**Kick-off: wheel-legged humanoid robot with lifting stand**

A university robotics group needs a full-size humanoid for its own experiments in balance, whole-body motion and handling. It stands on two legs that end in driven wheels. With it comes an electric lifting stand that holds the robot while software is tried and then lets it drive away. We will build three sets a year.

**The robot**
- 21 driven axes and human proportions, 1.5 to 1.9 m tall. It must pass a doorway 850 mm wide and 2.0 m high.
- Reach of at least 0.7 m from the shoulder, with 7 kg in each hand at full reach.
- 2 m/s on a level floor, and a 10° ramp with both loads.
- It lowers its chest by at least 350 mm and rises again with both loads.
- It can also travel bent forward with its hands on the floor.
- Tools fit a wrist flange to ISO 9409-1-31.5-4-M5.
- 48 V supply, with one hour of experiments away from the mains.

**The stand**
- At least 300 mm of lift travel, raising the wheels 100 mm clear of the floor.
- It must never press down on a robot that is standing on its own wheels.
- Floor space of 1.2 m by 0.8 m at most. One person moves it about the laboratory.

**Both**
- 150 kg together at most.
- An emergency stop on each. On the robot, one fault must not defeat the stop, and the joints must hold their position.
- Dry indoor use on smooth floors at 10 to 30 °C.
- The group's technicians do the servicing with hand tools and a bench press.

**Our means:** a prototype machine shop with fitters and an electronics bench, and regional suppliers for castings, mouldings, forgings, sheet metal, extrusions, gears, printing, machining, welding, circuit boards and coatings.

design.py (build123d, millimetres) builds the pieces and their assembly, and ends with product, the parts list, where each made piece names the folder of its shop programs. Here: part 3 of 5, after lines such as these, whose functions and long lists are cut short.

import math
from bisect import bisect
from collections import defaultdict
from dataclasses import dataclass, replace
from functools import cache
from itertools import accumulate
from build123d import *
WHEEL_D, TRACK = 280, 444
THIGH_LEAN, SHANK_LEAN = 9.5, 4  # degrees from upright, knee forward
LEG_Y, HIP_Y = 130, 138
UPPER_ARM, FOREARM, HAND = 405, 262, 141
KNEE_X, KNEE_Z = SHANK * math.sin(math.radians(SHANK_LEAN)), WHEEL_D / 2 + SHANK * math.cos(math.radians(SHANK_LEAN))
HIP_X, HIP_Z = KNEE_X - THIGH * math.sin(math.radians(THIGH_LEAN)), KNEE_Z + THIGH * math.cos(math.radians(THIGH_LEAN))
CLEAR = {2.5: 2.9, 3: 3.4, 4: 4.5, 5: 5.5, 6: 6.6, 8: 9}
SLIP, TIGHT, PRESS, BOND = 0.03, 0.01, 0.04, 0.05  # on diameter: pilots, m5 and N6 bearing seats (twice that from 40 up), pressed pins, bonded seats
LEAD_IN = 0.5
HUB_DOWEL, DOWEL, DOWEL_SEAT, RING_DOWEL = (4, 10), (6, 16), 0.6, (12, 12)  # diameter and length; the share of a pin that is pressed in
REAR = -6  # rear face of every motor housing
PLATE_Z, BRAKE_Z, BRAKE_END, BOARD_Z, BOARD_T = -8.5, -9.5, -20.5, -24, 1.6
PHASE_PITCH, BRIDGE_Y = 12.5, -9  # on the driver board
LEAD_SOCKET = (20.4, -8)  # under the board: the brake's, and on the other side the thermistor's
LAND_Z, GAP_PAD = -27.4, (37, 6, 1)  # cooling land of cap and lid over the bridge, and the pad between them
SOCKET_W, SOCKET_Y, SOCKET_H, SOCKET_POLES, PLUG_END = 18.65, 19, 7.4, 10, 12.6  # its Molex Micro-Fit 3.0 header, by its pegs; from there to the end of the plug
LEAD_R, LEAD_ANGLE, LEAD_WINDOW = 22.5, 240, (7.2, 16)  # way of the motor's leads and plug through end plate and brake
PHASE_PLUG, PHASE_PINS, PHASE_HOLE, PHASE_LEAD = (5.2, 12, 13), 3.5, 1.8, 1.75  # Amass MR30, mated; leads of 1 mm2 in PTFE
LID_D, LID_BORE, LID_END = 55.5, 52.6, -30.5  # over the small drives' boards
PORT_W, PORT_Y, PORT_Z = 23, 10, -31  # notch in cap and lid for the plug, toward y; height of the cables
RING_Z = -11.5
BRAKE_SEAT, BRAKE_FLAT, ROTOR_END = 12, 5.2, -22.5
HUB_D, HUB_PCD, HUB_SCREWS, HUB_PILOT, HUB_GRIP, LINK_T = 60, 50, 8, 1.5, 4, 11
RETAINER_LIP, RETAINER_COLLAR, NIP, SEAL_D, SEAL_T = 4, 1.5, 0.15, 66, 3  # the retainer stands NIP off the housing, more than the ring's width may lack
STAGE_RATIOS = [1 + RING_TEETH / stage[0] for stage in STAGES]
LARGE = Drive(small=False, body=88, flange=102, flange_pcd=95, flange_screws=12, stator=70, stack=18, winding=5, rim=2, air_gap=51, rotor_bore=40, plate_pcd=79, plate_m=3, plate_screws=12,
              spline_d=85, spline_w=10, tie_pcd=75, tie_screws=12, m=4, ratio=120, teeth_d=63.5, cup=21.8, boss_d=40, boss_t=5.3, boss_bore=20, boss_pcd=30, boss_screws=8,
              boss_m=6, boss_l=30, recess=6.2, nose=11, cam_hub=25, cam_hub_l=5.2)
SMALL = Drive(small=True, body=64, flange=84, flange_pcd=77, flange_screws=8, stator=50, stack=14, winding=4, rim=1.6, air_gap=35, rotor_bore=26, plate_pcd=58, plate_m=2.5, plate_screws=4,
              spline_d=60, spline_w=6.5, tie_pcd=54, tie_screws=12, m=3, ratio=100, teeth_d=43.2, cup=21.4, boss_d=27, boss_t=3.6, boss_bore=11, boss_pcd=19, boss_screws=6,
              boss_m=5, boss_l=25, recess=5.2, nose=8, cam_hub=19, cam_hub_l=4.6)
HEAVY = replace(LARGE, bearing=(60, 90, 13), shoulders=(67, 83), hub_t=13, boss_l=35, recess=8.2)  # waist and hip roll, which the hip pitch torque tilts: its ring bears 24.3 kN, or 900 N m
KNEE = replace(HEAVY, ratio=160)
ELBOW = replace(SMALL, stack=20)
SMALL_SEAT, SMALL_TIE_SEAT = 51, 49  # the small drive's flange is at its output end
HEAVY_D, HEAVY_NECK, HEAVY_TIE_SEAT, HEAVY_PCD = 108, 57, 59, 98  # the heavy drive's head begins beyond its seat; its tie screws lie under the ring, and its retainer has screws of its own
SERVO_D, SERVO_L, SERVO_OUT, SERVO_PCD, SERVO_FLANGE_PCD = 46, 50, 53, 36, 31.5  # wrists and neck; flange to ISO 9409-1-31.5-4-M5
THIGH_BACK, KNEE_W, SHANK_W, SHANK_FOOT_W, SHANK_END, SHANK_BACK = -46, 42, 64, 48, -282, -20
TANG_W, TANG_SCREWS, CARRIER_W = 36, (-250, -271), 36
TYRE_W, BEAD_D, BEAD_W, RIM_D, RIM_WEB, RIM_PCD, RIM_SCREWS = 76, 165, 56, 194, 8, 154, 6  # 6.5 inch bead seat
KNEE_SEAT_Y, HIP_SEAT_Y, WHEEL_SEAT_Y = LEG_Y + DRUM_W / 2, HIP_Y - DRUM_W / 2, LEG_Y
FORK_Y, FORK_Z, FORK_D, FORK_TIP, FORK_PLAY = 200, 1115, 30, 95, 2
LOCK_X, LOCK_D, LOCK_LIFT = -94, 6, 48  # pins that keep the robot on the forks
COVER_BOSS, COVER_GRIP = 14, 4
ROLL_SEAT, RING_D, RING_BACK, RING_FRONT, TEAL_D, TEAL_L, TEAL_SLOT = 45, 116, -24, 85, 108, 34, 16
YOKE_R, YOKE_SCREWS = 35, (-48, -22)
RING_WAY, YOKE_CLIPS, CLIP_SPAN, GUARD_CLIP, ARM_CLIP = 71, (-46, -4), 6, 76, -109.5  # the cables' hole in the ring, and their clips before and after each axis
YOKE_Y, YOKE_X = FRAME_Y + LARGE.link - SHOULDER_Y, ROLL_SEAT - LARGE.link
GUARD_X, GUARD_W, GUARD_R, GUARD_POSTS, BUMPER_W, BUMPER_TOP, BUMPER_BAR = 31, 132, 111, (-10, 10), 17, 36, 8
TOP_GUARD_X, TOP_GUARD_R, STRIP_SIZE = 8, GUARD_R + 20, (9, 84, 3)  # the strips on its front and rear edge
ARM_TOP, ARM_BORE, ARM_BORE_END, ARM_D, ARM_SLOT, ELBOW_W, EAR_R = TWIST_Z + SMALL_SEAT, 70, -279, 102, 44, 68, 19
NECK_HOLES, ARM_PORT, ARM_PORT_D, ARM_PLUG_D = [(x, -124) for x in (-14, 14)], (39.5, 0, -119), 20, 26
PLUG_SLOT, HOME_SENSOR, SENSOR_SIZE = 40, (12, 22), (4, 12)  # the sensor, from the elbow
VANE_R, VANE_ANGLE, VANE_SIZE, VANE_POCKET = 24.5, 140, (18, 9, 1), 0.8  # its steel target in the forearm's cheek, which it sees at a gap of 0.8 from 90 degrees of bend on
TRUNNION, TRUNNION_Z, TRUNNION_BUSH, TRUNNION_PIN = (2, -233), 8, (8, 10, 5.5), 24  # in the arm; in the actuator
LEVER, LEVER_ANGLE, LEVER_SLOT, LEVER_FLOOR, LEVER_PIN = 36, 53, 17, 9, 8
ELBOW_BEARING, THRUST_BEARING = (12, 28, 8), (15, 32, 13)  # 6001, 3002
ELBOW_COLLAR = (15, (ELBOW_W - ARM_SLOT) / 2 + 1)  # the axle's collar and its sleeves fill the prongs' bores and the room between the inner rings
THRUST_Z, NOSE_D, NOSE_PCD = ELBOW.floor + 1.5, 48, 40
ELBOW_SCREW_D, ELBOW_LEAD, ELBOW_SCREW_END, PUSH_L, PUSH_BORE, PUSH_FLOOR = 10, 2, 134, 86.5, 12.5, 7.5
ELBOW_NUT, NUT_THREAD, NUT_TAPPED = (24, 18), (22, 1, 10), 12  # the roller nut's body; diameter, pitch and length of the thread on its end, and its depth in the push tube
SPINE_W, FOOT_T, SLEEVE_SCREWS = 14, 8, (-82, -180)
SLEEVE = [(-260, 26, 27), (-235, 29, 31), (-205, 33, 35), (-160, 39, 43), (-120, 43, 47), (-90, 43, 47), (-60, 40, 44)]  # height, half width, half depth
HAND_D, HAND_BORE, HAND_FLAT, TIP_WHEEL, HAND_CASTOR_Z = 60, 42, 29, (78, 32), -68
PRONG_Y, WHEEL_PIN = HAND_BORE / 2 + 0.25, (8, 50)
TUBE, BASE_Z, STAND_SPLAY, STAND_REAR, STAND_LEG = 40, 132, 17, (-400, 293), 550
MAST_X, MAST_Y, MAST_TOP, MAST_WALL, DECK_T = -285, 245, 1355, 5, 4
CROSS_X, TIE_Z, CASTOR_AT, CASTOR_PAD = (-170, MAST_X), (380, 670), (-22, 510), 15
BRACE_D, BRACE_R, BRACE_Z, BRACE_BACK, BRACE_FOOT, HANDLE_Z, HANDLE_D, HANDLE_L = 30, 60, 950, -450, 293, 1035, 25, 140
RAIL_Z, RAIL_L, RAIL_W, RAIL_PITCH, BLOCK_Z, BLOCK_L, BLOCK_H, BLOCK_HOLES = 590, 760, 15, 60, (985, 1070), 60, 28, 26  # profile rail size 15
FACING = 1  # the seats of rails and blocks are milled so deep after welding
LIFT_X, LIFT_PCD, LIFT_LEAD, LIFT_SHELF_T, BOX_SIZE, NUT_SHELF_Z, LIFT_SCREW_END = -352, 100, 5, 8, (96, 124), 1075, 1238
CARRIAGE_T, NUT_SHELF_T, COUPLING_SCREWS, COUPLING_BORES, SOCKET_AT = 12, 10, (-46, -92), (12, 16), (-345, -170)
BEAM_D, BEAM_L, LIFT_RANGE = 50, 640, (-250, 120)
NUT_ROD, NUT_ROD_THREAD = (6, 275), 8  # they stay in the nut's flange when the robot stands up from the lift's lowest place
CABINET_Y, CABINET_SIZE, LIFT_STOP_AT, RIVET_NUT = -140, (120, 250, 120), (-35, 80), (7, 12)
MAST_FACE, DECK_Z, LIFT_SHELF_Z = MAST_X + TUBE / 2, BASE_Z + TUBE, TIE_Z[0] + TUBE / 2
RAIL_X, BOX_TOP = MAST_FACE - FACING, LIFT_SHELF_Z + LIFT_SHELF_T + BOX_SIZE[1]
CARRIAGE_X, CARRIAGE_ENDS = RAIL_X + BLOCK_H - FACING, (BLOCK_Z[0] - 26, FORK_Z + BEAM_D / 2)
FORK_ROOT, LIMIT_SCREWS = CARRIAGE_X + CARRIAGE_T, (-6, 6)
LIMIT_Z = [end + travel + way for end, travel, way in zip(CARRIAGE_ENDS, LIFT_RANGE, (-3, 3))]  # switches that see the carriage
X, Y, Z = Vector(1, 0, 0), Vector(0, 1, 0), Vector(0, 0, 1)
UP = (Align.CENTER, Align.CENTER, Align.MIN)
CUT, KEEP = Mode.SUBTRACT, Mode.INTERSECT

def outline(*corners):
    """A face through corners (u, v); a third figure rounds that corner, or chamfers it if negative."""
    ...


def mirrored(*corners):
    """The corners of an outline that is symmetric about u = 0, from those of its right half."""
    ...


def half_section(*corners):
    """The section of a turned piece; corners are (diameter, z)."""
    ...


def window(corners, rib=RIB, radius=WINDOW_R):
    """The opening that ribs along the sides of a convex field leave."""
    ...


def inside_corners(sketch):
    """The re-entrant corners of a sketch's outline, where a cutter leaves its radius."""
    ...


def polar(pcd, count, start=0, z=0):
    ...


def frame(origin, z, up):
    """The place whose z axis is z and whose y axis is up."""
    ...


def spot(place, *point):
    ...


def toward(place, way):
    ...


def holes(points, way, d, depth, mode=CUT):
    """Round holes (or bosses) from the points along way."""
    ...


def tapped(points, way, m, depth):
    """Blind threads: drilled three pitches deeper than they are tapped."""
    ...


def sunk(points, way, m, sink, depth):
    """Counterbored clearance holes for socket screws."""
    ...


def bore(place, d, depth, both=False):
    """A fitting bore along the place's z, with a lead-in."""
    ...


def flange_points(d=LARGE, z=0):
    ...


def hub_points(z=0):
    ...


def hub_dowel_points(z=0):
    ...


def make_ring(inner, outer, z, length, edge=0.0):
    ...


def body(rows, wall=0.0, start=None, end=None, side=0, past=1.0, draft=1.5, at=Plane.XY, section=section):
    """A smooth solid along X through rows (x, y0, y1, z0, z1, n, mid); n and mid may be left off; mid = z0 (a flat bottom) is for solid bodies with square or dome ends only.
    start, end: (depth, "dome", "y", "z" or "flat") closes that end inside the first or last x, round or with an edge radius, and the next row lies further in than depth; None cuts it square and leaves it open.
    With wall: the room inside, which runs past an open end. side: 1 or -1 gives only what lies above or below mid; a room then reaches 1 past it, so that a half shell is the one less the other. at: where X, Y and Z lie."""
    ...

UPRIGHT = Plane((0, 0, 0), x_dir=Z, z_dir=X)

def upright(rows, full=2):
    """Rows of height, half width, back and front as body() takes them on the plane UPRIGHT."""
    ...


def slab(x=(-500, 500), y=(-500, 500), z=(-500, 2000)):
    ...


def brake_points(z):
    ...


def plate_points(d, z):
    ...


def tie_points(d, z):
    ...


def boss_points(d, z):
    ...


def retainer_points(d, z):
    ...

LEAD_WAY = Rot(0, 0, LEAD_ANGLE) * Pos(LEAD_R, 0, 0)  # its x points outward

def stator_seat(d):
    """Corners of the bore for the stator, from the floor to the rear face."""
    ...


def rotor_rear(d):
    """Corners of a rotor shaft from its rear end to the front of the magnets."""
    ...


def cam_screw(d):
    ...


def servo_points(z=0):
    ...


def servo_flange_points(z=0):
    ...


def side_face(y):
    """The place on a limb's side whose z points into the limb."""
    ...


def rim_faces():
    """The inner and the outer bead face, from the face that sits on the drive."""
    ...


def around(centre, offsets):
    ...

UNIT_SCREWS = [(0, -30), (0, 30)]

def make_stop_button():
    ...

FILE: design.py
def make_shoulder_cover():
    """The teal dish over the roll drive, held by that drive's flange screws; it comes off past the cables."""
    end = REAR - TEAL_L
    with BuildPart() as cover:
        revolve(half_section((LARGE.body + 1, REAR), (TEAL_D, REAR), (TEAL_D, end, -1), (52, end), (48, end - 2), (9, end - 2), (9, end + 3), (LARGE.body - 3, end + 3), (LARGE.body + 1, end + 7)), Axis.Z)
        sunk(flange_points(z=end), Z, 3, 5, TEAL_L)
        extrude(Plane.XZ * outline(*mirrored((TEAL_SLOT / 2, 0), (TEAL_SLOT / 2, PORT_Z - 4, 5.5))), TEAL_D, dir=Y, mode=CUT)
        holes(polar(32, 8, 0, end - 2), Z, 7, 6)
    return cover.part


def guard_band(radius, thickness, middle, half):
    """A band round the roll axis, crowned along x."""
    outer, inner = (Edge.make_three_point_arc((middle - half, r - 12), (middle, r), (middle + half, r - 12)) for r in (radius, radius - thickness))
    band = Face(Wire([outer, Edge.make_line(outer @ 1, inner @ 1), inner, Edge.make_line(inner @ 0, outer @ 0)]))
    return Solid.revolve(band.rotate(Axis.X, -60), 210, Axis.X)


def shield(grow, top):
    half = GUARD_W / 2 - BUMPER_W + grow
    return Solid.extrude(Plane.XZ.offset(-30) * outline(*mirrored((half, top), (half, -42 - grow, half - 1))), Y * 100)


def make_side_guard():
    """Rolls with the arm and slides under the top guard; it is drawn about its own middle."""
    band, core = guard_band(GUARD_R, 4, 0, GUARD_W / 2 + 2), guard_band(GUARD_R - 2, 60, 0, GUARD_W / 2 + 2)
    with BuildPart() as guard:
        add(band)
        add(shield(0, 84), mode=KEEP)
        for angle, columns in ((22, (-32, 0, 32)), (34, (-16, 16)), (46, (-32, 0, 32))):
            holes([(x, 0, 0) for x in columns], Y.rotate(Axis.X, angle), 10, 2 * GUARD_R)
        for s in (1, -1):
            extrude(Plane.XZ * outline((s * 22, 23, 3), (s * 43, 23, 3), (s * 41, -8, 12), (s * 22, -30, 2.5)), 2 * GUARD_R, dir=Y, mode=CUT)
        add(Solid.extrude(Plane.XZ.offset(-RING_D / 2) * outline(*mirrored((19, 9, 8), (19, -9, 8))), Y * 60) & core)
        holes([(x, RING_D / 2, 0) for x in GUARD_POSTS], Y, CLEAR[4], 10)
        holes([(x, RING_D / 2 + COVER_GRIP, 0) for x in GUARD_POSTS], Y, 8.5, 60)
        holes([(0, GUARD_CLIP, -9)], Z, CLEAR[3], 18)
    return guard.part


def make_bumper():
    """It frames the side guard; the bar between its ends lies on that guard."""
    band, under_bar = guard_band(GUARD_R + 5, 13, 0, GUARD_W / 2 + 2), guard_band(GUARD_R + 0.1, 20, 0, GUARD_W / 2 + 2)
    with BuildPart() as bumper:
        add(band)
        add(shield(BUMPER_W, BUMPER_TOP), mode=KEEP)
        add(shield(0, BUMPER_TOP - BUMPER_BAR), mode=CUT)
        add(shield(0, BUMPER_TOP + 4) & under_bar, mode=CUT)
    return bumper.part


def make_top_guard():
    """Pitches with the yoke, on which its strut stands."""
    middle, half, strut = TOP_GUARD_X, GUARD_W / 2, YOKE_X - LINK_T / 2
    band = guard_band(TOP_GUARD_R, 4, middle, half)
    with BuildPart() as guard:
        add(band)
        extrude(outline((middle - half + 2, -57, 6), (middle + half - 2, -57, 14), (middle + half - 2, 72, 24), (middle - half + 2, 72, 24)), 200, dir=Z, mode=KEEP)
        for k, angle in enumerate(range(-28, 21, 12)):
            holes([(middle + x, 0, 0) for x in ((-32, 0, 32) if k % 2 else (-16, 16, 48))], Z.rotate(Axis.X, angle), 11, 2 * GUARD_R)
        add(Solid.extrude(Plane.XY.offset(YOKE_R) * outline((strut - 7, -56, 4), (strut + 6, -56, 4), (strut + 6, -14, 4), (strut - 7, -14, 4)), Z * 100) & Solid.make_cylinder(GUARD_R + 10.5, 100, Plane((-80, 0, 0), z_dir=X)))
        holes([(strut, y, YOKE_R) for y in YOKE_SCREWS], Z, CLEAR[4], 10)
        holes([(strut, y, YOKE_R + COVER_GRIP) for y in YOKE_SCREWS], Z, 8.5, 120)
    return guard.part


def make_right_top_guard():
    return mirror(make_top_guard(), Plane.XZ)


def make_edge_strip():
    """Lies over the front or rear edge of a top guard; it is drawn about that guard's middle."""
    (width, length, thick), half = STRIP_SIZE, GUARD_W / 2
    band, guard = guard_band(TOP_GUARD_R + thick, 4 + thick, 0, half), guard_band(TOP_GUARD_R + 0.1, 10, 0, half)
    with BuildPart() as strip:
        add(band)
        add(slab(x=(half - width, half + 1), y=(-length / 2, length / 2), z=(0, 200)), mode=KEEP)
        add(guard & slab(x=(0, half - 2)), mode=CUT)
    return strip.part


def upper_arm_blank():
    """The turned form of the upper arm."""
    end = -UPPER_ARM - EAR_R
    return half_section((ARM_BORE, ARM_TOP, -LEAD_IN), (SMALL.flange, ARM_TOP), (SMALL.flange, ARM_TOP - 10), (ARM_D, ARM_TOP - 34), (ARM_D, -215), (94, -300), (80, end), (0, end), (0, ARM_BORE_END), (ARM_BORE, ARM_BORE_END))


def make_upper_arm():
    ear, end = -UPPER_ARM, -UPPER_ARM - EAR_R
    with BuildPart() as arm:
        revolve(upper_arm_blank(), Axis.Z)
        extrude(Plane.YZ * outline(*mirrored((60, 0), (60, -200), (ELBOW_W / 2, ear + 40, 40), (ELBOW_W / 2, end))), 60, both=True, mode=KEEP)
        with BuildSketch(Plane.XZ):
            add(outline((-60, 0), (60, 0), (60, -220), (EAR_R, ear + 20, 40), (EAR_R, end, EAR_R), (-EAR_R, end, EAR_R), (-EAR_R, ear + 6, 12), (-42, ear + 50), (-60, -220)))
        extrude(amount=60, both=True, mode=KEEP)
        extrude(Plane.YZ * outline(*mirrored((ARM_SLOT / 2, -206, 9.5), (ARM_SLOT / 2, end - 1))), 60, both=True, mode=CUT)
        extrude(Plane.YZ * window([(-28, -136), (28, -136), (9, -201), (-9, -201)], 0, 5.5), 60, both=True, mode=CUT)
        extrude(Plane.YZ * outline(*mirrored((PLUG_SLOT / 2, -160), (PLUG_SLOT / 2, -220))), 60, dir=-X, mode=CUT)  # the plugs are reached from behind
        fields = [[(s * 4, -136), (s * 32, -136), (s * 20, -216), (s * 4, -200)] for s in (1, -1)] + [[(-32, -236), (-6, -280), (-12, -376), (-28, -352)], [(30, -240), (8, -276), (2, -372), (16, -350)]]
        extrude([Plane.XZ * window(f, 1, 5.5) for f in fields], 60, both=True, mode=CUT)
        tapped(flange_points(SMALL, ARM_TOP), -Z, 3, 8)
        holes([(TRUNNION[0], -60, TRUNNION[1])], Y, TRUNNION_BUSH[0] - SLIP, 120)
        holes([(-ARM_BORE / 2 + 1, 0, ARM_CLIP)], -X, CLEAR[3], 20)
        holes([ARM_PORT], -X, ARM_PORT_D, 10)
        holes([ARM_PORT], X, ARM_PLUG_D + 1, 20)
        holes([(HOME_SENSOR[0], -60, ear + HOME_SENSOR[1])], Y, SENSOR_SIZE[0] + BOND, 120)
        for s in (1, -1):
            holes([(x, s * (ARM_BORE / 2 + 2), z) for x, z in NECK_HOLES], s * Y, 4.5, 20)
        bore(Pos(0, 0, ear) * side_face(ELBOW_W / 2), ELBOW_COLLAR[0], ELBOW_W, both=True)
    return arm.part


def make_arm_plug():
    """A domed cap of thin steel, whose eight spring prongs stand 0.3 over the port."""
    d, skin = ARM_PORT_D + 0.3, 0.6
    with BuildPart() as plug:
        revolve(half_section((0, 4), (10, 4), (ARM_PLUG_D, 2, 1.2), (ARM_PLUG_D, 0), (ARM_PLUG_D - 2 * skin, 0), (ARM_PLUG_D - 2 * skin, 1.4), (d, 2.1), (d, -4, -0.4),
                             (d - 2 * skin, -4), (d - 2 * skin, 2.2), (10, 4 - skin), (0, 4 - skin)), Axis.Z)
        with Locations((0, 0, -4)), PolarLocations(d / 2, 8):
            Box(3, 3, 5, align=UP, mode=CUT)
    return plug.part


def nose_points(z):
    return polar(NOSE_PCD, 4, 45, z)


THRUST_END = THRUST_Z + THRUST_BEARING[2]


def make_elbow_housing():
    d = ELBOW
    with BuildPart() as housing:
        revolve(half_section(*stator_seat(d), (d.body - SLIP, REAR, -LEAD_IN), (d.body - SLIP, TRUNNION_Z + 7), (NOSE_D, d.floor + 8), (NOSE_D, THRUST_END), (THRUST_BEARING[1] + SLIP, THRUST_END, -LEAD_IN),
                             (THRUST_BEARING[1] + SLIP, THRUST_Z), (28, THRUST_Z), (28, d.floor)), Axis.Z)
        tapped(plate_points(d, REAR), Z, d.plate_m, 7.5)
        tapped(nose_points(THRUST_END), -Z, 3, 7)
        for s in (1, -1):
            holes([(0, s * d.body / 2, TRUNNION_Z)], -s * Y, *TRUNNION_BUSH[1:])
    return housing.part


def make_elbow_shaft():
    seat = THRUST_BEARING[0] + TIGHT
    with BuildPart() as shaft:
        revolve(half_section((0, ROTOR_END), *rotor_rear(ELBOW), (18, THRUST_Z), (seat, THRUST_Z), (seat, THRUST_END, -LEAD_IN), (0, THRUST_END)), Axis.Z)
        tapped([(0, 0, THRUST_END)], -Z, 8, 14)
        add(slab(x=(BRAKE_FLAT, 20), z=(ROTOR_END, BRAKE_Z - 1)), mode=CUT)
    return shaft.part


def make_nose_cap():
    with BuildPart() as cap:
        revolve(half_section((27, THRUST_END), (NOSE_D, THRUST_END), (NOSE_D, THRUST_END + 4, -1), (27, THRUST_END + 4)), Axis.Z)
        holes(nose_points(THRUST_END), Z, CLEAR[3], 4)
    return cap.part


def make_elbow_screw():
    with BuildPart() as screw:
        revolve(half_section((0, THRUST_END - 12), (8, THRUST_END - 12, -0.8), (8, THRUST_END), (19, THRUST_END), (19, THRUST_END + 2), (ELBOW_SCREW_D, THRUST_END + 2), (ELBOW_SCREW_D, ELBOW_SCREW_END, -LEAD_IN), (0, ELBOW_SCREW_END)), Axis.Z)
        holes([(0, 0, ELBOW_SCREW_END)], -Z, 4, 9)  # for the washer that stops the nut
    return screw.part

def make_elbow_nut():
    """Its shoulder seats on the mouth of the push tube; it has two flats for the spanner."""
    (d, length), (m, _, thread) = ELBOW_NUT, NUT_THREAD
    with BuildPart() as nut:
        revolve(half_section((ELBOW_SCREW_D, -PUSH_L - length), (d, -PUSH_L - length, -LEAD_IN), (d, -PUSH_L), (m, -PUSH_L), (m, thread - PUSH_L, -LEAD_IN), (ELBOW_SCREW_D, thread - PUSH_L)), Axis.Z)
        for s in (1, -1):
            add(slab(y=sorted((s * m / 2, s * d)), z=(-PUSH_L - length, -PUSH_L - length / 2)), mode=CUT)
    return nut.part


def make_push_tube():
    """Its origin is the pin in its eye."""
    top, (m, pitch, _) = -PUSH_L, NUT_THREAD
    end, seat = top + NUT_TAPPED, top + NUT_TAPPED + 3 * pitch
    with BuildPart() as tube:
        revolve(half_section((m, top), (26, top, -0.3), (26, seat + 1), (19, seat + 7), (19, -54), (16, -52), (16, 9, -3), (0, 9), (0, -PUSH_FLOOR), (PUSH_BORE, -PUSH_FLOOR), (PUSH_BORE, seat),
                             (m - pitch, seat), (m - pitch, end), (m, end)), Axis.Z)
        holes([(0, -10, 0)], Y, LEVER_PIN + SLIP, 20)
    return tube.part


def lever_point():
    return Vector(LEVER, 0, 0).rotate(Axis.Y, LEVER_ANGLE)


def vane_place(s):
    """On the floor of its pocket in a cheek of the forearm."""
    radial = Z.rotate(Axis.Y, VANE_ANGLE)
    return frame(radial * VANE_R + Y * s * (ARM_SLOT / 2 - 1 - VANE_POCKET), s * Y, radial)


def vane_outline(play=0.0):
    half, high = (size / 2 + play for size in VANE_SIZE[:2])
    return outline(*mirrored((half, -high, 2.5 + play), (half, high, 2.5 + play)))


def make_home_vane():
    with BuildPart() as vane:
        extrude(vane_outline(), VANE_SIZE[2])
    return vane.part


def make_elbow_axle():
    """It ends short of the last sleeve, so that its screw clamps sleeves and inner rings."""
    d, collar, step, end = ELBOW_BEARING[0] - SLIP, ELBOW_COLLAR[0] - SLIP, ELBOW_COLLAR[1], ELBOW_W - 0.5
    with BuildPart() as axle:
        revolve(half_section((0, -3), (26, -3, -1), (26, 0), (collar, 0), (collar, step, -0.3), (d, step), (d, end, -1), (0, end)), Axis.Z)
        tapped([(0, 0, end)], -Z, 6, 14)
    return axle.part


def make_elbow_sleeve():
    return make_ring(ELBOW_BEARING[0], ELBOW_COLLAR[0] - SLIP, 0, ELBOW_COLLAR[1], 0.3)


def make_forearm():
    width, foot, pin = ARM_SLOT - 2, SERVO_OUT - FOREARM, lever_point()
    with BuildPart() as bone:
        with BuildSketch(Plane.XZ) as side:
            Circle(EAR_R - 1)
            add(outline((-18, 0), (8, 14), (pin.X + 17, pin.Z - 2, 10), (18, -56), (18, foot), (-18, foot)))
            fillet(inside_corners(side), 10)
        extrude(amount=width / 2, both=True)
        extrude(Plane.YZ * outline(*mirrored((width / 2, 30), (width / 2, -46), (SPINE_W / 2, -66, 10), (SPINE_W / 2, foot + FOOT_T, 2.2), (18, foot + FOOT_T), (18, foot))), 60, both=True, mode=KEEP)
        extrude(Plane.YZ.offset(LEVER_FLOOR) * outline(*mirrored((LEVER_SLOT / 2, 30), (LEVER_SLOT / 2, -52, 5.5))), 50, dir=X, mode=CUT)
        knots = [((-1) ** k * 16, -90 - 21 * k) for k in range(5)]
        extrude([Plane.XZ * window(f) for f in zip(knots, knots[1:], knots[2:])], width, both=True, mode=CUT)
        for s in (1, -1):
            bore(side_face(s * width / 2), ELBOW_BEARING[1] - TIGHT, ELBOW_BEARING[2])
            holes([(0, s * width / 2, 0)], -s * Y, ELBOW_BEARING[1] - 5, ELBOW_BEARING[2] + 0.5)  # clears the inner ring
            extrude(vane_place(s) * vane_outline(0.15), VANE_POCKET, dir=s * Y, mode=CUT)
        holes([(0, -width, 0)], Y, ELBOW_COLLAR[0] + 0.5, 2 * width)
        holes([pin - Y * width], Y, LEVER_PIN - SLIP, 2 * width)
        holes([(0, -width, z) for z in SLEEVE_SCREWS], Y, 3, 2 * width)
        holes(servo_points(foot), Z, CLEAR[3], FOOT_T)
    return bone.part


@cache
def sleeve_body(wall=0.0):
    return body(upright([(z, half, -depth, depth) for z, half, depth in SLEEVE], 2.5), wall, draft=0, at=UPRIGHT)


def make_forearm_cover():
    """One half; the other is the same piece turned round."""
    with BuildPart() as cover:
        add(sleeve_body() - sleeve_body(2.5))
        add(slab(y=(0.2, 100)), mode=KEEP)
        for z in SLEEVE_SCREWS:
            add(Solid.make_cylinder(5.5, 60, Plane((0, SPINE_W / 2, z), z_dir=Y)) & sleeve_body(1.2))
        holes([(0, SPINE_W / 2, z) for z in SLEEVE_SCREWS], Y, CLEAR[3], 10)
        holes([(0, SPINE_W / 2 + COVER_GRIP, z) for z in SLEEVE_SCREWS], Y, 6.5, 60)
    return cover.part


def hand_blank():
    return half_section((20, 0), (HAND_D - 6, 0), (HAND_D, -4), (HAND_D, -HAND - 15), (HAND_BORE, -HAND - 15), (HAND_BORE, -8), (20, -8))


def make_hand():
    """The fork of the tip wheel, with a flat for the castor; it hangs from the wrist flange."""
    crotch = TIP_WHEEL[0] / 2 + 3 - HAND
    with BuildPart() as hand:
        revolve(hand_blank(), Axis.Z)
        extrude(Plane.XZ * outline((-HAND_FLAT, 1), (40, 1), (40, crotch), (15, crotch - 22, 12), (15, -HAND - 15, 15), (-15, -HAND - 15, 15), (-15, crotch - 22, 12), (-HAND_FLAT, crotch - 11)), 40, both=True, mode=KEEP)
        extrude(Plane.YZ * outline(*mirrored((PRONG_Y, crotch, 7.5), (PRONG_Y, -200))), 40, both=True, mode=CUT)
        for s in (1, -1):
            holes([(0, s * 40, -16 - 16 * k) for k in range(4)], -s * Y, 3.5, 22)
        holes(servo_flange_points(), -Z, CLEAR[5], 8)
        holes([(-HAND_FLAT, 0, HAND_CASTOR_Z)], X, 8, 10)
        holes([(0, 0, -HAND)], Y, WHEEL_PIN[0], 40)
        holes([(0, WHEEL_PIN[1] - PRONG_Y, -HAND)], Y, 14, 10)
        holes([(0, 0, -HAND)], -Y, 6, 40)
    return hand.part


def make_small_wheel(d, width, hub, axle):
    """A tread on a solid body, round z."""
    half = [(axle + 0.05, hub / 2), (axle + 10, hub / 2), (axle + 12, width / 2 - 5), (0.6 * d, width / 2 - 5), (0.64 * d, width / 2), (d, width / 2, 0.35 * width)]
    with BuildPart() as wheel:
        revolve(half_section(*half, *[(c[0], -c[1], *c[2:]) for c in half[::-1]]), Axis.Z)
    return wheel.part


HAND_CASTOR, FLOOR_CASTOR = dict(d=74, width=26, height=108, trail=30, stem=(8, 8)), dict(d=100, width=32, height=BASE_Z - CASTOR_PAD, trail=36, stem=(12, 14))  # heights to the tread


def make_castor_stem(d, width, height, trail, stem):
    """The threaded stem with its hexagon and upper race; the castor hangs below z = 0 and trails toward -x."""
    with BuildPart() as top:
        with BuildSketch():
            RegularPolygon(stem[0], 6, major_radius=False)
        extrude(amount=-4)
        revolve(half_section((0, -4), (width + 16, -4, 2), (width + 16, -9), (12, -9), (12, -12.1), (20, -12.1), (20, -14), (0, -14)), Axis.Z)
        holes([(0, 0, 0)], Z, *stem, Mode.ADD)
    return top.part


def make_castor_fork(d, width, height, trail, stem, pedal=False):
    axle, gap = (-trail, d / 2 - height), width / 2 + 3
    with BuildPart() as fork:
        extrude(Plane.XZ * outline((gap + 4, -9.05), (-gap - 8, -9.05, 6), (axle[0] - 13, axle[1] - 10, 9), (axle[0] + 8, axle[1] - 10, 9), (gap + 4, -24)), gap + 2.5, both=True)
        add(slab(y=(-gap, gap), z=(-200, -12.05)), mode=CUT)
        holes([(0, 0, 0)], -Z, 12.1, 14)
        holes([(axle[0], -gap - 7, axle[1])], Y, 8, 2 * gap + 14, Mode.ADD)
        if pedal:
            extrude(Plane.XZ * outline((-gap - 2, -9.05), (-trail - d / 2 + 12, -9.05), (-trail - d / 2 - 6, -20), (-trail - d / 2 - 5, -22.5), (-trail - d / 2 + 13, -12.05), (-gap - 2, -12.05)), 13, both=True)
    return fork.part


def make_castor_wheel(d, width, height, trail, stem):
    return make_small_wheel(d, width, width + 5.8, 8)


# ======== Stand. Tubes lie along x from their first end

def stand_leg_y(x):
    return STAND_REAR[1] + (x - STAND_REAR[0]) * math.tan(math.radians(STAND_SPLAY))


def make_square_tube(length, wall=2, mitre=0):
    lean = TUBE / 2 * math.tan(math.radians(mitre))
    with BuildPart() as tube:
        with BuildSketch(Plane.YZ.offset(-lean)):
            RectangleRounded(TUBE, TUBE, 2 * wall)
            RectangleRounded(TUBE - 2 * wall, TUBE - 2 * wall, wall, mode=CUT)
        extrude(amount=length + 2 * lean)
        if mitre:
            extrude(outline((2 * lean, -TUBE), (length - 2 * lean, -TUBE), (length + 2 * lean, TUBE), (-2 * lean, TUBE)), TUBE, both=True, mode=KEEP)
    return tube.part


def cross_length(x):
    return 2 * (stand_leg_y(x) - TUBE / 2 / math.cos(math.radians(STAND_SPLAY)))


def make_stand_leg():
    return make_square_tube(STAND_LEG)


def make_front_cross_tube():
    return make_square_tube(cross_length(CROSS_X[0]), mitre=STAND_SPLAY)


def make_rear_cross_tube():
    return make_square_tube(cross_length(CROSS_X[1]), mitre=STAND_SPLAY)


def make_mast_tie():
    length = 2 * MAST_Y - TUBE
    with BuildPart() as tie:
        add(make_square_tube(length))
        holes([(length / 2 - CABINET_Y, 0, 0)], -Y, RIVET_NUT[0], TUBE)
    return tie.part


def rail_screws():
    return range(20, RAIL_L, RAIL_PITCH)


def make_mast():
    """The seats of both rails are milled in one set-up of the welded frame."""
    foot, half, start = DECK_Z + DECK_T, RAIL_W / 2 + 0.05, RAIL_Z - RAIL_W
    with BuildPart() as mast:
        add(make_square_tube(MAST_TOP - foot, MAST_WALL))
        extrude(Pos(-foot, 0, TUBE / 2) * outline((start, -half, 7.2), (MAST_TOP, -half), (MAST_TOP, half), (start, half, 7.2)), FACING, dir=-Z, mode=CUT)
        holes([(RAIL_Z - foot + z, 0, TUBE / 2) for z in rail_screws()], -Z, 4, MAST_WALL)
        holes([(z + k - foot, -TUBE / 2, 0) for z in LIMIT_Z for k in LIMIT_SCREWS], Y, 3, MAST_WALL)
    return mast.part


def make_limit_switch():
    """Inductive; it lies on z = 0 with its face toward -x."""
    with BuildPart() as switch:
        add(slab(x=(MAST_X - CARRIAGE_X + 2, 6), y=(-10, 10), z=(0, 10)))
        holes([(0, y) for y in LIMIT_SCREWS], Z, CLEAR[3], 10)
    return switch.part


CABINET_SCREWS = [(0, s * (TIE_Z[1] - TIE_Z[0]) / 2) for s in (-1, 1)]


def make_cabinet_stop():
    with BuildPart() as button:
        add(make_stop_button())
        add(slab(z=(0, 50)), mode=KEEP)
    return button.part


def make_rivet_nut():
    """The bulge that setting raises behind the wall isn't drawn"""
    d, length = RIVET_NUT
    with BuildPart() as nut:
        revolve(half_section((5, 1), (d + 3, 1), (d + 3, 0), (d, 0), (d, 3 - length), (5, 3 - length)), Axis.Z)
    return nut.part


def make_round_tube(d, wall, length):
    return make_ring(d - 2 * wall, d, 0, length)


def make_handle():
    return make_round_tube(HANDLE_D, 2, HANDLE_L)


def make_fork_bar():
    with BuildPart() as bar:
        add(make_round_tube(FORK_D, 3, FORK_TIP - FORK_ROOT))
        holes([(0, FORK_D, LOCK_X - FORK_ROOT)], -Y, LOCK_D + 0.2, 2 * FORK_D)
    return bar.part


def make_fork_beam():
    """The fork bars pass through it, and end on the carriage."""
    with BuildPart() as beam:
        add(make_round_tube(BEAM_D, 2, BEAM_L))
        holes([(0, BEAM_D, BEAM_L / 2 + s * FORK_Y) for s in (1, -1)], -Y, FORK_D, 2 * BEAM_D)
    return beam.part


def make_lock_pin():
    """Ball lock pin with its handle and button; the balls are left out"""
    with BuildPart() as pin:
        revolve(half_section((0, -37), (LOCK_D, -37, -0.9), (LOCK_D, 0), (10, 0), (10, 2), (18, 2, 1.5), (18, 15, 1.5), (6, 15), (6, 18.5, 0.6), (0, 18.5)), Axis.Z)
    return pin.part


def make_round_plug(d, wall, nose=3):
    """Its ribs stand 0.6 over the tube's bore; a long nose leads a fork bar into the robot's eyes."""
    with BuildPart() as plug:
        revolve(half_section((0, nose), (d, nose, 2 - nose), (d, 0), (d - 2 * wall + 0.6, 0), (d - 2 * wall + 0.6, -12, -1), (0, -12)), Axis.Z)
    return plug.part


def make_tube_plug(wall):
    with BuildPart() as plug:
        for inset, amount in ((0, 3), (wall - 0.3, -12)):
            with BuildSketch():
                RectangleRounded(TUBE - 2 * inset, TUBE - 2 * inset, 2 * wall - inset)
            extrude(amount=amount)
    return plug.part


def brace_corners(side):
    foot = Vector(*STAND_REAR) + Vector(BRACE_FOOT, 0).rotate(Axis.Z, STAND_SPLAY)
    return [Vector(MAST_X - TUBE / 2, side * MAST_Y, BRACE_Z), Vector(BRACE_BACK, side * MAST_Y, BRACE_Z), Vector(foot.X, side * foot.Y, DECK_Z + 65), Vector(foot.X, side * foot.Y, DECK_Z)]


def make_brace(side=1):
    corners = brace_corners(side)
    path, start = [], corners[0]
    for before, corner, after in zip(corners, corners[1:], corners[2:]):
        back, on = (before - corner).normalized(), (after - corner).normalized()
        reach = BRACE_R / math.tan(math.acos(back.dot(on)) / 2)
        path += [Edge.make_line(start, corner + back * reach), Edge.make_tangent_arc(corner + back * reach, -back, start := corner + on * reach)]
    with BuildPart() as brace:
        with BuildSketch(Plane(corners[0], z_dir=-X)):
            Circle(BRACE_D / 2)
            Circle(BRACE_D / 2 - 2, mode=CUT)
        sweep(path=Wire([*path, Edge.make_line(start, corners[-1])]))
    return brace.part


def make_right_brace():
    return make_brace(-1)


def make_deck():
    rear, front = STAND_REAR[0] + 10, MAST_X + 35
    with BuildPart() as deck:
        extrude(outline((rear, -stand_leg_y(rear), 5), (front, -stand_leg_y(front), 5), (front, stand_leg_y(front), 5), (rear, stand_leg_y(rear), 5)), DECK_T)
        holes(around(SOCKET_AT, UNIT_SCREWS), Z, 4, DECK_T)
    return deck.part


def make_castor_pad():
    """At the rear it stands out past the leg, so that the empty stand bears a slope of 10 degrees."""
    with BuildPart() as pad:
        with BuildSketch():
            with Locations((25, 0)):
                RectangleRounded(90, 32, 4)
        extrude(amount=CASTOR_PAD)
        holes([(0, 0)], Z, 12, CASTOR_PAD)
    return pad.part


def lift_points(z=0):
    return polar(LIFT_PCD, 4, 45, z)


def support_points(z=0):
    return polar(50, 4, 45, z)


def make_motor_shelf():
    reach = MAST_FACE - LIFT_X - 6
    with BuildPart() as shelf:
        extrude(outline((-62, -70, 8), (reach, -70), (reach, 70), (-62, 70, 8)), LIFT_SHELF_T)
        extrude(outline((14, -14, 13), (14, 14, 13), (-70, 14), (-70, -14)), LIFT_SHELF_T, mode=CUT)  # the motor slides in from behind
        holes(lift_points(), Z, CLEAR[6], LIFT_SHELF_T)
    return shelf.part


def make_coupling_box():
    side, high = BOX_SIZE
    with BuildPart() as box:
        with BuildSketch():
            RectangleRounded(side, side, 4)
        extrude(amount=high)
        holes([(0, 0)], Z, 50, high - 24)
        bore(frame((0, 0, high), -Z, Y), 40, 24)
        for plane in (Plane.XZ, Plane.YZ):
            extrude(plane * outline(*mirrored((16, 14, 7.5), (16, high - 30, 7.5))), side, both=True, mode=CUT)
        tapped(lift_points(), Z, 6, 14)
        tapped(support_points(high), -Z, 5, 12)
    return box.part


def make_lift_motor():
    """Servo motor with brake and planetary gearbox; it hangs below z = 0. It has no pilot, and the jaw coupling takes up the offset"""
    with BuildPart() as motor:
        for side, corner, top, low in ((90, 6, 0, -10), (58, 6, -10, -24), (90, 12, -24, -90), (80, 8, -90, -205)):
            with BuildSketch(Plane.XY.offset(top)):
                RectangleRounded(side, side, corner)
            extrude(amount=low - top)
        holes(lift_points(), -Z, CLEAR[6], 10)
        holes(lift_points(-24), -Z, 22, 200)  # reliefs for the key
        holes([(0, 0)], -Z, 16.1, 20)
    return motor.part


def make_lift_shaft():
    with BuildPart() as shaft:
        add(make_ring(0, COUPLING_BORES[1], -19.9, 65, 1))
        add(slab(y=(-20, 0.5 - COUPLING_BORES[1] / 2), z=(25, 50)), mode=CUT)  # for the set screw
    return shaft.part


def make_lift_support():
    """Fixed end support FK15, with its pair of angular contact bearings."""
    with BuildPart() as support:
        revolve(half_section((15.05, -17), (40 - SLIP, -17, -1), (40 - SLIP, 0), (63, 0), (63, 15, -1), (15.05, 15)), Axis.Z)
        holes(support_points(), Z, CLEAR[5], 15)
    return support.part


def make_lift_screw():
    with BuildPart() as screw:
        revolve(half_section((0, -62), (12, -62, -1), (12, -34), (15, -34), (15, 15.05), (20, 15.05), (20, LIFT_SCREW_END - BOX_TOP, -1), (0, LIFT_SCREW_END - BOX_TOP)), Axis.Z)
        add(slab(y=(-20, 0.5 - COUPLING_BORES[0] / 2), z=(-62, -40)), mode=CUT)  # for the set screw
        holes([(0, 0, LIFT_SCREW_END - BOX_TOP)], -Z, 8, 14)
    return screw.part


def make_coupling():
    with BuildPart() as coupling:
        revolve(half_section((16, -102), (40, -102, -1), (40, -38, -1), (12, -38), (12, -66), (16, -66)), Axis.Z)
        holes([(0, 0, z) for z in COUPLING_SCREWS], -Y, 5, 20)
    return coupling.part


def nut_points(z=0):
    return polar(47, 4, 45, z)


def make_lift_nut():
    with BuildPart() as nut:
        revolve(half_section((20, -10), (58, -10, -1), (58, 0), (36, 0), (36, 41, -1), (20, 41)), Axis.Z)
        holes(nut_points(), -Z, CLEAR[6], 10)
    return nut.part


SLACK_SENSOR = Vector(0, -24, 0)


def make_nut_shelf():
    """Rests on the nut's flange: the lift raises the carriage, and can't pull it down. Two long rods keep the nut from turning however far the robot lifts the carriage off it, and a sensor then bars the downward run."""
    reach = CARRIAGE_X - LIFT_X
    with BuildPart() as shelf:
        extrude(outline((-36, -36, 16), (reach, -80), (reach, 80), (-36, 36, 16)), NUT_SHELF_T)
        holes([(0, 0)], Z, 36.4, NUT_SHELF_T)
        holes(nut_points()[::2], Z, NUT_ROD[0] - SLIP, NUT_SHELF_T)
        holes([SLACK_SENSOR], Z, SENSOR_SIZE[0] + BOND, NUT_SHELF_T)
    return shelf.part


def make_nut_rod():
    """Its lower end, at z = its length, is tapped for the washer that keeps the nut captive."""
    with BuildPart() as rod:
        add(make_ring(0, NUT_ROD[0], 0, NUT_ROD[1], LEAD_IN))
        holes([(0, 0, NUT_ROD[1])], -Z, 3, NUT_ROD_THREAD)
    return rod.part


BLOCK_SCREWS = [(u * BLOCK_HOLES / 2, v * BLOCK_HOLES / 2) for u in (-1, 1) for v in (-1, 1)]


def make_carriage():
    """It lies in (y, height)."""
    edge, (low, top) = MAST_Y + 24, CARRIAGE_ENDS
    with BuildPart() as plate:
        extrude(outline(*mirrored((150, NUT_SHELF_Z - 15, 20), (215, low, 10), (edge, low, 8), (edge, top, 8))), CARRIAGE_T)
        for s in (1, -1):
            add(slab(x=sorted((s * (MAST_Y - 19), s * 2 * MAST_Y)), y=(0, MAST_TOP), z=(0, FACING)), mode=CUT)
        holes([p for s in (1, -1) for z in BLOCK_Z for p in around((s * MAST_Y, z), BLOCK_SCREWS)], Z, CLEAR[4], CARRIAGE_T)
    return plate.part


def rail_section(play=0.0):
    half = RAIL_W / 2 + play
    return outline(*mirrored((half, 0), (half, 7 + play), (half - 2, 9), (half, 11 - play), (half, 15 + play)))


def make_rail():
    """It lies on z = 0 along y."""
    with BuildPart() as rail:
        extrude(Plane.XZ * rail_section(), RAIL_L, dir=Y)
        sunk([(0, y, 15) for y in rail_screws()], -Z, 4, 5, 15)
    return rail.part


def make_rail_block():
    with BuildPart() as block:
        add(slab(x=(-17, 17), y=(-BLOCK_L / 2, BLOCK_L / 2), z=(4.3, BLOCK_H)))
        extrude(Plane.XZ * rail_section(0.04), BLOCK_L / 2, both=True, mode=CUT)
        holes([(*p, BLOCK_H) for p in BLOCK_SCREWS], -Z, 4, 7)
    return block.part


# ======== Putting it together: every copy gets its place, its body and its step of the order

PLACES, BODIES = defaultdict(list), defaultdict(list, stand=[])
GROUPS, JOINS, JOINTS, LOOPS, COUPLES, DRIVES, TOOLS, CABLES = [], [], [], [], [], [], [], []
PORTS, SOCKETS, SIDES = {}, {}, {"left": 1, "right": -1}


def figures(vector):
    return [round(v, 9) for v in Vector(vector)]


class Job:
    """A sub-assembly that is built on the bench."""

    def __init__(self, name, link=None):
        self.name, self.link, self.steps = name, link, []

    def step(self, copies, way, travel, then=()):
        """then: further moves outward, where the straight way is closed."""
        if then:
            self.steps.append({"put": copies, "path": [figures(move) for move in (way * travel, *then)]})
        elif self.steps or way is not None:
            self.steps.append({"put": copies, "from": figures(way), "travel": travel})
        else:
            self.steps.append({"put": copies})
        return copies

    def put(self, piece, place, way=None, travel=40, link=None, join=(), then=()):
        """Fits one copy, which comes from way; join is the copy that it is joined to, and how."""
        name = self.step([copy_of(piece, place, link or self.link)], way, travel, then)[0]
        if join:
            JOINS.append([name, *join])
        return name

    def unit(self, parts, way=None, travel=40):
        """Fits the parts (piece, place, link) of a bought unit together."""
        return self.step([copy_of(*part) for part in parts], way, travel)

    def screws(self, size, place, points, way, link=None, then=()):
        """Screws whose heads bear at the points of a piece, and which are driven along its way. All are set with medium threadlocker."""
        back = -toward(place, way)
        copies = [copy_of(size if " " in size else f"Screw {size}", Location(Plane(spot(place, p), z_dir=back)), link or self.link) for p in points]
        travel = float(size.rpartition("x")[2]) + 4 if "x" in size else 25
        self.step(copies, back, travel, then)

    def dowels(self, piece, host, place, points, way, deep=DOWEL_SEAT * DOWEL[1], link=None):
        """Pins that are pressed deep into the copy host, at the points of a piece and along its way."""
        back = -toward(place, way)
        pins = [copy_of(piece, Location(Plane(spot(place, p) - back * deep, z_dir=back)), link or self.link) for p in points]
        JOINS.extend([pin, host, "press"] for pin in self.step(pins, back, deep + 10))

    def bearing(self, name, place, outer, inner, way, travel=25, held="press"):
        """A bearing whose rings sit in and on (copy, link); held is how the outer one is. A seat that only clamps, or comes later, is left off as None."""
        rings = self.unit([(f"{name} outer ring", place, outer[1]), (f"{name} inner ring", place, inner[1])], way, travel)
        JOINS.extend([ring, seat[0], how] for ring, seat, how in zip(rings, (outer, inner), (held, "press")) if seat[0])
        return rings

    def take(self, job, way=None, travel=60):
        GROUPS.append({"group": job.name, "steps": job.steps})
        self.step([f"@{job.name}"], way, travel)


def copy_of(piece, place, link):
    PLACES[piece].append(place)
    BODIES[link].append(f"{piece}-{len(PLACES[piece])}")
    return BODIES[link][-1]


def placed(piece, shape):
    return [place * shape for place in PLACES[piece]]


def hinge(name, on, moves, at, axis, span=None, **more):
    JOINTS.append({"name": name, "type": "hinge", "on": on, "moves": moves, "at": figures(at), "axis": figures(axis), **({"range": list(span)} if span else {}), **more})


def cable(d, *through, finish="black rubber"):
    CABLES.append({"d": d, "finish": finish, "through": [[link, figures(at), figures(Vector(way).normalized())] for link, at, way in through]})


def sized(d, piece, output=False):
    """The name of a drive's piece; the heavy drives differ only in those of the output end."""
    return f"{'small ' if d.small else 'heavy ' if output and d is not LARGE else ''}{piece}".capitalize()


def socket_place(at):
    return at * Pos(0, SOCKET_Y, BOARD_Z - BOARD_T) * Rot(0, 180, 0)


def plug_in(job, name, last=False, travel=30, then=()):
    """The plug of a drive; the last of a CAN line has its end resistor."""
    link, at = PORTS[name]
    job.put("End plug" if last else "Bus plug", socket_place(at), toward(at, Y), travel, link, (SOCKETS[name], "snap"), then)


def build_cover(name, piece, at, link):
    """Cap or lid with its gap pad."""
    job = Job(f"{name} cover", link)
    job.cover = job.put(piece, at)
    job.put("Gap pad", at * Pos(0, BRIDGE_Y, LAND_Z), toward(at, Z), 25, join=(job.cover, "glue"))
    return job


def wire_motor(d, at, link):
    """The phases to their plug; the pairs of thermistor and brake, each drawn as one lead that ends at its socket under the board"""
    way = lambda *points: route(link, 1, *points, place=at * LEAD_WAY)
    winding = lambda y: ((-0.5, y, REAR + 2), -Z) if d.small else ((d.air_gap / 2 + 1.3 - LEAD_R, y, REAR + 3.4), (-1, 0, -0.5))
    for y in (-PHASE_PINS, 0, PHASE_PINS):
        cable(PHASE_LEAD, *way(winding(y), ((0, y, BOARD_Z + PHASE_PLUG[2]), -Z)), finish="orange rubber")
    x, mouth, z = LEAD_SOCKET[0], LEAD_SOCKET[1] - 3, BOARD_Z + 1.5
    cable(0.8, *way(winding(-5.6), ((0, -6.8, BRAKE_Z - 1), -Z), ((0, -6.8, BRAKE_END + 1), -Z)), *route(link, 1, ((-x, mouth, z), Y), place=at), finish="white rubber")
    cable(0.8, *route(link, 1, ((x, mouth - 4, BRAKE_END), (0, 1, -1)), ((x, mouth, z), Y), place=at))


def build_motor(name, d, at, link, pieces, port=0):
    """Housing, motor, rotor shaft, bearings and end plate; pieces names housing, shaft, motor, and what closes the shaft's bore. Gives the job and the copies of stator, rotor and shaft."""
    housing, shaft, motor, bush = pieces
    spin, out = f"{name} rotor", toward(at, Z)
    job, rotor, plate = Job(f"{name} drive", link), Job(f"{name} rotor", spin), Job(f"{name} end plate", link)
    job.housing = housing = job.put(housing, at)
    stator = job.put(f"{motor} stator", at, -out, join=(housing, "glue"))
    shaft = rotor.put(shaft, at)
    magnets = rotor.put(f"{motor} rotor", at, out, 60, join=(shaft, "glue"))
    if d is ELBOW:  # an anvil through the nose cap backs the inner ring as the rotor is pressed in, then the shaft as its rear bearing is pressed on
        job.bearing("Thrust bearing", at * Pos(0, 0, THRUST_Z), (None, link), (shaft, spin), out)
        job.put("Nose cap", at, out, 10)
        job.screws("M3x10", at, nose_points(THRUST_END + 4), -Z)
    else:
        rotor.put(bush, at * Pos(0, 0, ROTOR_END), -out, 10, join=(shaft, "press"))
        job.bearing("Rotor bearing", at * Pos(0, 0, d.floor), (housing, link), (shaft, spin), -out, 45, "glue")
    job.take(rotor, -out, 60)
    job.rear = at = at * Rot(0, 0, port)
    disc = plate.put(sized(d, "end plate"), at)
    plate.bearing("Rotor bearing", at * Pos(0, 0, PLATE_Z), (disc, link), (shaft, spin), out, held="glue")
    job.take(plate, -out, 25)
    if d.small:
        job.screws("M2.5x8", at, plate_points(d, PLATE_Z), Z)
    hinge(spin, link, spin, at.position, out)
    return job, stator, magnets, shaft


def close_motor(job, name, d, shaft, shaft_place):
    """Brake, rotor magnet, driver and cover, which shut in the shaft's rear end."""
    at, link, spin, out = job.rear, job.link, f"{name} rotor", toward(shaft_place, Z)
    job.unit([("Brake body", at, link), ("Brake disc", shaft_place, spin)], -out, 20)
    job.put("Rotor magnet", at, -out, 10, spin, (shaft, "glue"))
    driver = Job(f"{name} driver", link)
    board = driver.put("Driver board", at * Pos(0, 0, BOARD_Z) * Rot(0, 180, 0))
    SOCKETS[name] = driver.put("Bus socket", socket_place(at), -out, 10, join=(board, "solder"))
    phases = driver.put("Phase socket", at, out, 10, join=(board, "solder"))
    driver.put("Phase plug", at, out, 10, join=(phases, "press"))
    job.take(driver, -out, 20)
    if d.small:
        job.take(build_cover(name, "Driver lid", at, link), -out, 25)
        job.screws("M2.5x25", at, brake_points(LID_END), Z)
    else:
        job.screws("M2.5x20", at, brake_points(BOARD_Z - BOARD_T), Z)
        cap = build_cover(name, "Driver cap", at, link)
        job.take(cap, -out, 30)
        job.cap = cap.cover
        job.put("Cap ring", at, -out, 30)
        job.screws("M3x12", at, plate_points(d, RING_Z), Z)
    PORTS[name] = link, at
    wire_motor(d, at, link)


def build_drive(name, at, link, d, wheel=False):
    """A joint drive as far as the first member of its gear; at places its housing on link."""
    out, spin = toward(at, Z), f"{name} rotor"
    pieces = sized(d, "motor housing"), sized(d, "rotor shaft"), sized(d, "motor"), "Shaft plug" if wheel else "Rod bush"
    job, stator, magnets, shaft = build_motor(name, d, at, link, pieces, 90 if d.small else 0)
    close_motor(job, name, d, shaft, at)
    job.gear = ("Sun gear", "Ring gear", "Planet carrier") if wheel else [f"Knee {p}" if d is KNEE else sized(d, p) for p in ("wave generator", "circular spline", "flexspline")]
    job.cam = job.put(job.gear[0], at, out, 25, spin, (shaft, "glue"))
    if not wheel:
        job.screws(f"Set screw M{d.m}x{d.m + 2}", at, [cam_screw(d) + X * (d.m + 2)], -X, spin)
    # Rated: the motor's torque times the ratio, at 70 % through a strain wave gear and 93 % through planets. Peak: the gear's limit, or at the wheel the driver's 25 A
    rated, peak, speed = (21, 50, 1000) if wheel else (35, 70, 210) if d.small else (140, 229, 112) if d is KNEE else (105, 217, 150)
    DRIVES.append({"joint": name, "by": [stator, magnets], "rated": rated, "peak": peak, "speed": speed, "brake": True})
    return job


def fit_output(job, drive, name, at, turned, output, d, wheel=False, joint=None):
    """The rest of a drive's gear, with output bearing and hub; turned places the hub on the link output."""
    out, link, heavy = toward(at, Z), drive.link, d in (HEAVY, KNEE)
    job.put(drive.gear[1], at, out, 40, link)
    if wheel:
        stage = f"{name} first stage"
        first = job.put("First carrier", at, out, 30, stage)
        hinge(stage, link, stage, at.position, out)
    end = Job(f"{name} output", output)
    if d is LARGE:
        end.put("Bearing housing", at, link=link)
    else:
        job.put(sized(d, "bearing housing", True), at, out, 25, link)
        job.screws("M4x35" if heavy else "M3x30", at, tie_points(d, HEAVY_TIE_SEAT if heavy else SMALL_TIE_SEAT), -Z, link)
    rings = end.bearing("Heavy bearing" if heavy else "Output bearing", at * Pos(0, 0, d.bearing_z), (None, link), (None, output), out if d is LARGE else None)
    hub = end.put(sized(d, "output hub", True), turned, out, 25, join=(rings[1], "press"))
    end.dowels("Hub dowel", hub, turned, hub_dowel_points(d.face), -Z, DOWEL_SEAT * HUB_DOWEL[1])
    end.put(sized(d, "hub washer", True), turned, -out)
    cup = end.put(drive.gear[2], turned, -out)
    if not wheel:
        end.put(sized(d, "clamp ring"), turned, -out)
    end.screws("M6x25" if wheel else f"M{d.boss_m}x{d.boss_l}", turned, boss_points(d, d.face - d.recess), -Z)
    if not wheel:
        rod = end.put("Encoder rod", turned * Pos(0, 0, ROTOR_END), -out, 50, join=(hub, "glue"))
        end.put("Output magnet", turned * Pos(0, 0, ROTOR_END), -out, 10, join=(rod, "glue"))
    job.take(end, out, 90)
    retainer = job.put(sized(d, "retainer", True), at, out, 25, link)
    job.put("Output seal", at * Pos(0, 0, d.retainer_end - SEAL_T), out, 20, link, (retainer, "press"))
    if not d.small:
        job.screws("M4x12" if heavy else "M4x55", at, retainer_points(d, d.retainer_end - d.m), -Z, link)
    if wheel:
        COUPLES.append({"follows": stage, "drive": name, "ratio": STAGE_RATIOS[1] * round(out.Y), "between": [first, cup], "unit": True})
        COUPLES.append({"follows": f"{name} rotor", "drive": stage, "ratio": STAGE_RATIOS[0], "between": [drive.cam, first], "unit": True})
    else:
        COUPLES.append({"follows": f"{name} rotor", "drive": joint or name, "ratio": -d.ratio, "between": [drive.cam, cup], "unit": True})


def fit_drive(job, name, at, port, link, output, turned=None, d=LARGE, screws=True, wheel=False, joint=None):
    """Slides a large drive into its seat at, with its cable port turned by port degrees. A heavy one gets its output end there."""
    housing = at * Rot(0, 0, port)
    drive = build_drive(name, housing, link, d, wheel)
    rest = drive, name, housing, turned or at, output, d, wheel, joint
    if d is LARGE:
        fit_output(drive, *rest)
    job.take(drive, -toward(at, Z), 95)
    if screws:
        job.screws("M3x12", at, flange_points(z=REAR), Z, link)
    if d is not LARGE:
        fit_output(job, *rest)
    return drive


def hub_screws(job, seat, link):
    """The screws of a hub_seat."""
    job.screws("M5x12", seat, hub_points(HUB_PILOT + HUB_GRIP), -Z, link)


def fit_servo(job, name, at, link, output, span, way, travel=30):
    case, flange = job.unit([("Servo case", at, link), ("Servo flange", at, output)], way, travel)
    hinge(name, link, output, at.position, toward(at, Z), span)
    DRIVES.append({"joint": name, "by": [case, flange], "rated": 10, "peak": 20, "speed": 180, "brake": True})


def fit_clip(job, piece, limb, s, at):
    """A cable clip inside the outer wall of a limb's channel."""
    job.put("Cable clip", limb * frame((at[0], s * at[1], at[2]), -s * Y, Z), -s * Y, 6, join=(piece, "press"), then=[toward(limb, -60 * X)])


def fit_castor(job, name, at, link, kind, sizes):
    axle = at * Pos(-sizes["trail"], 0, sizes["d"] / 2 - sizes["height"])
    parts = job.unit([(f"{kind} stem", at, link), (f"{kind} fork", at, f"{name} fork"), (f"{kind} wheel", axle * Rot(90, 0, 0), f"{name} wheel")], -toward(at, Z), 15)
    hinge(f"{name} swivel", link, f"{name} fork", at.position, toward(at, Z), holds_by="hand")
    hinge(f"{name} wheel", f"{name} fork", f"{name} wheel", axle.position, toward(at, Y), holds_by="hand")
    return parts


def leg_places(s):
    return Pos(HIP_X, s * LEG_Y, HIP_Z) * Rot(0, -THIGH_LEAN, 0), Pos(KNEE_X, s * LEG_Y, KNEE_Z) * Rot(0, SHANK_LEAN, 0)


def build_shank(side):
    s = SIDES[side]
    out, shank, link, spinning = s * Y, leg_places(s)[1], f"{side} shank", f"{side} wheel"
    axle = frame((0, s * WHEEL_SEAT_Y, WHEEL_D / 2), out, toward(shank, Z))
    job, wheel = Job(link, link), Job(spinning, spinning)
    job.bone = job.put("Shank", shank)
    job.put("Wheel carrier", axle, -toward(shank, Z), 50)
    for k in (1, -1):
        job.screws("M6x16", shank, [(0, k * SHANK_FOOT_W / 2, z) for z in TANG_SCREWS], -k * Y)
    fit_drive(job, spinning, axle, -30 * s, link, spinning, wheel=True)
    hub = axle * Pos(0, 0, LARGE.link)
    rim = wheel.put("Rim", hub)
    job.tyre = wheel.put("Tyre", hub * Pos(0, 0, sum(rim_faces()) / 2), -out, 80, join=(rim, "press"))
    wheel.put("Rim ring", hub, -out, 20)
    wheel.screws("M5x12", hub, polar(RIM_PCD, RIM_SCREWS, 0, rim_faces()[0] - 4), Z)
    job.take(wheel, out, 40)
    hub_screws(job, hub, spinning)
    hinge(spinning, link, spinning, axle.position, Y)
    return job
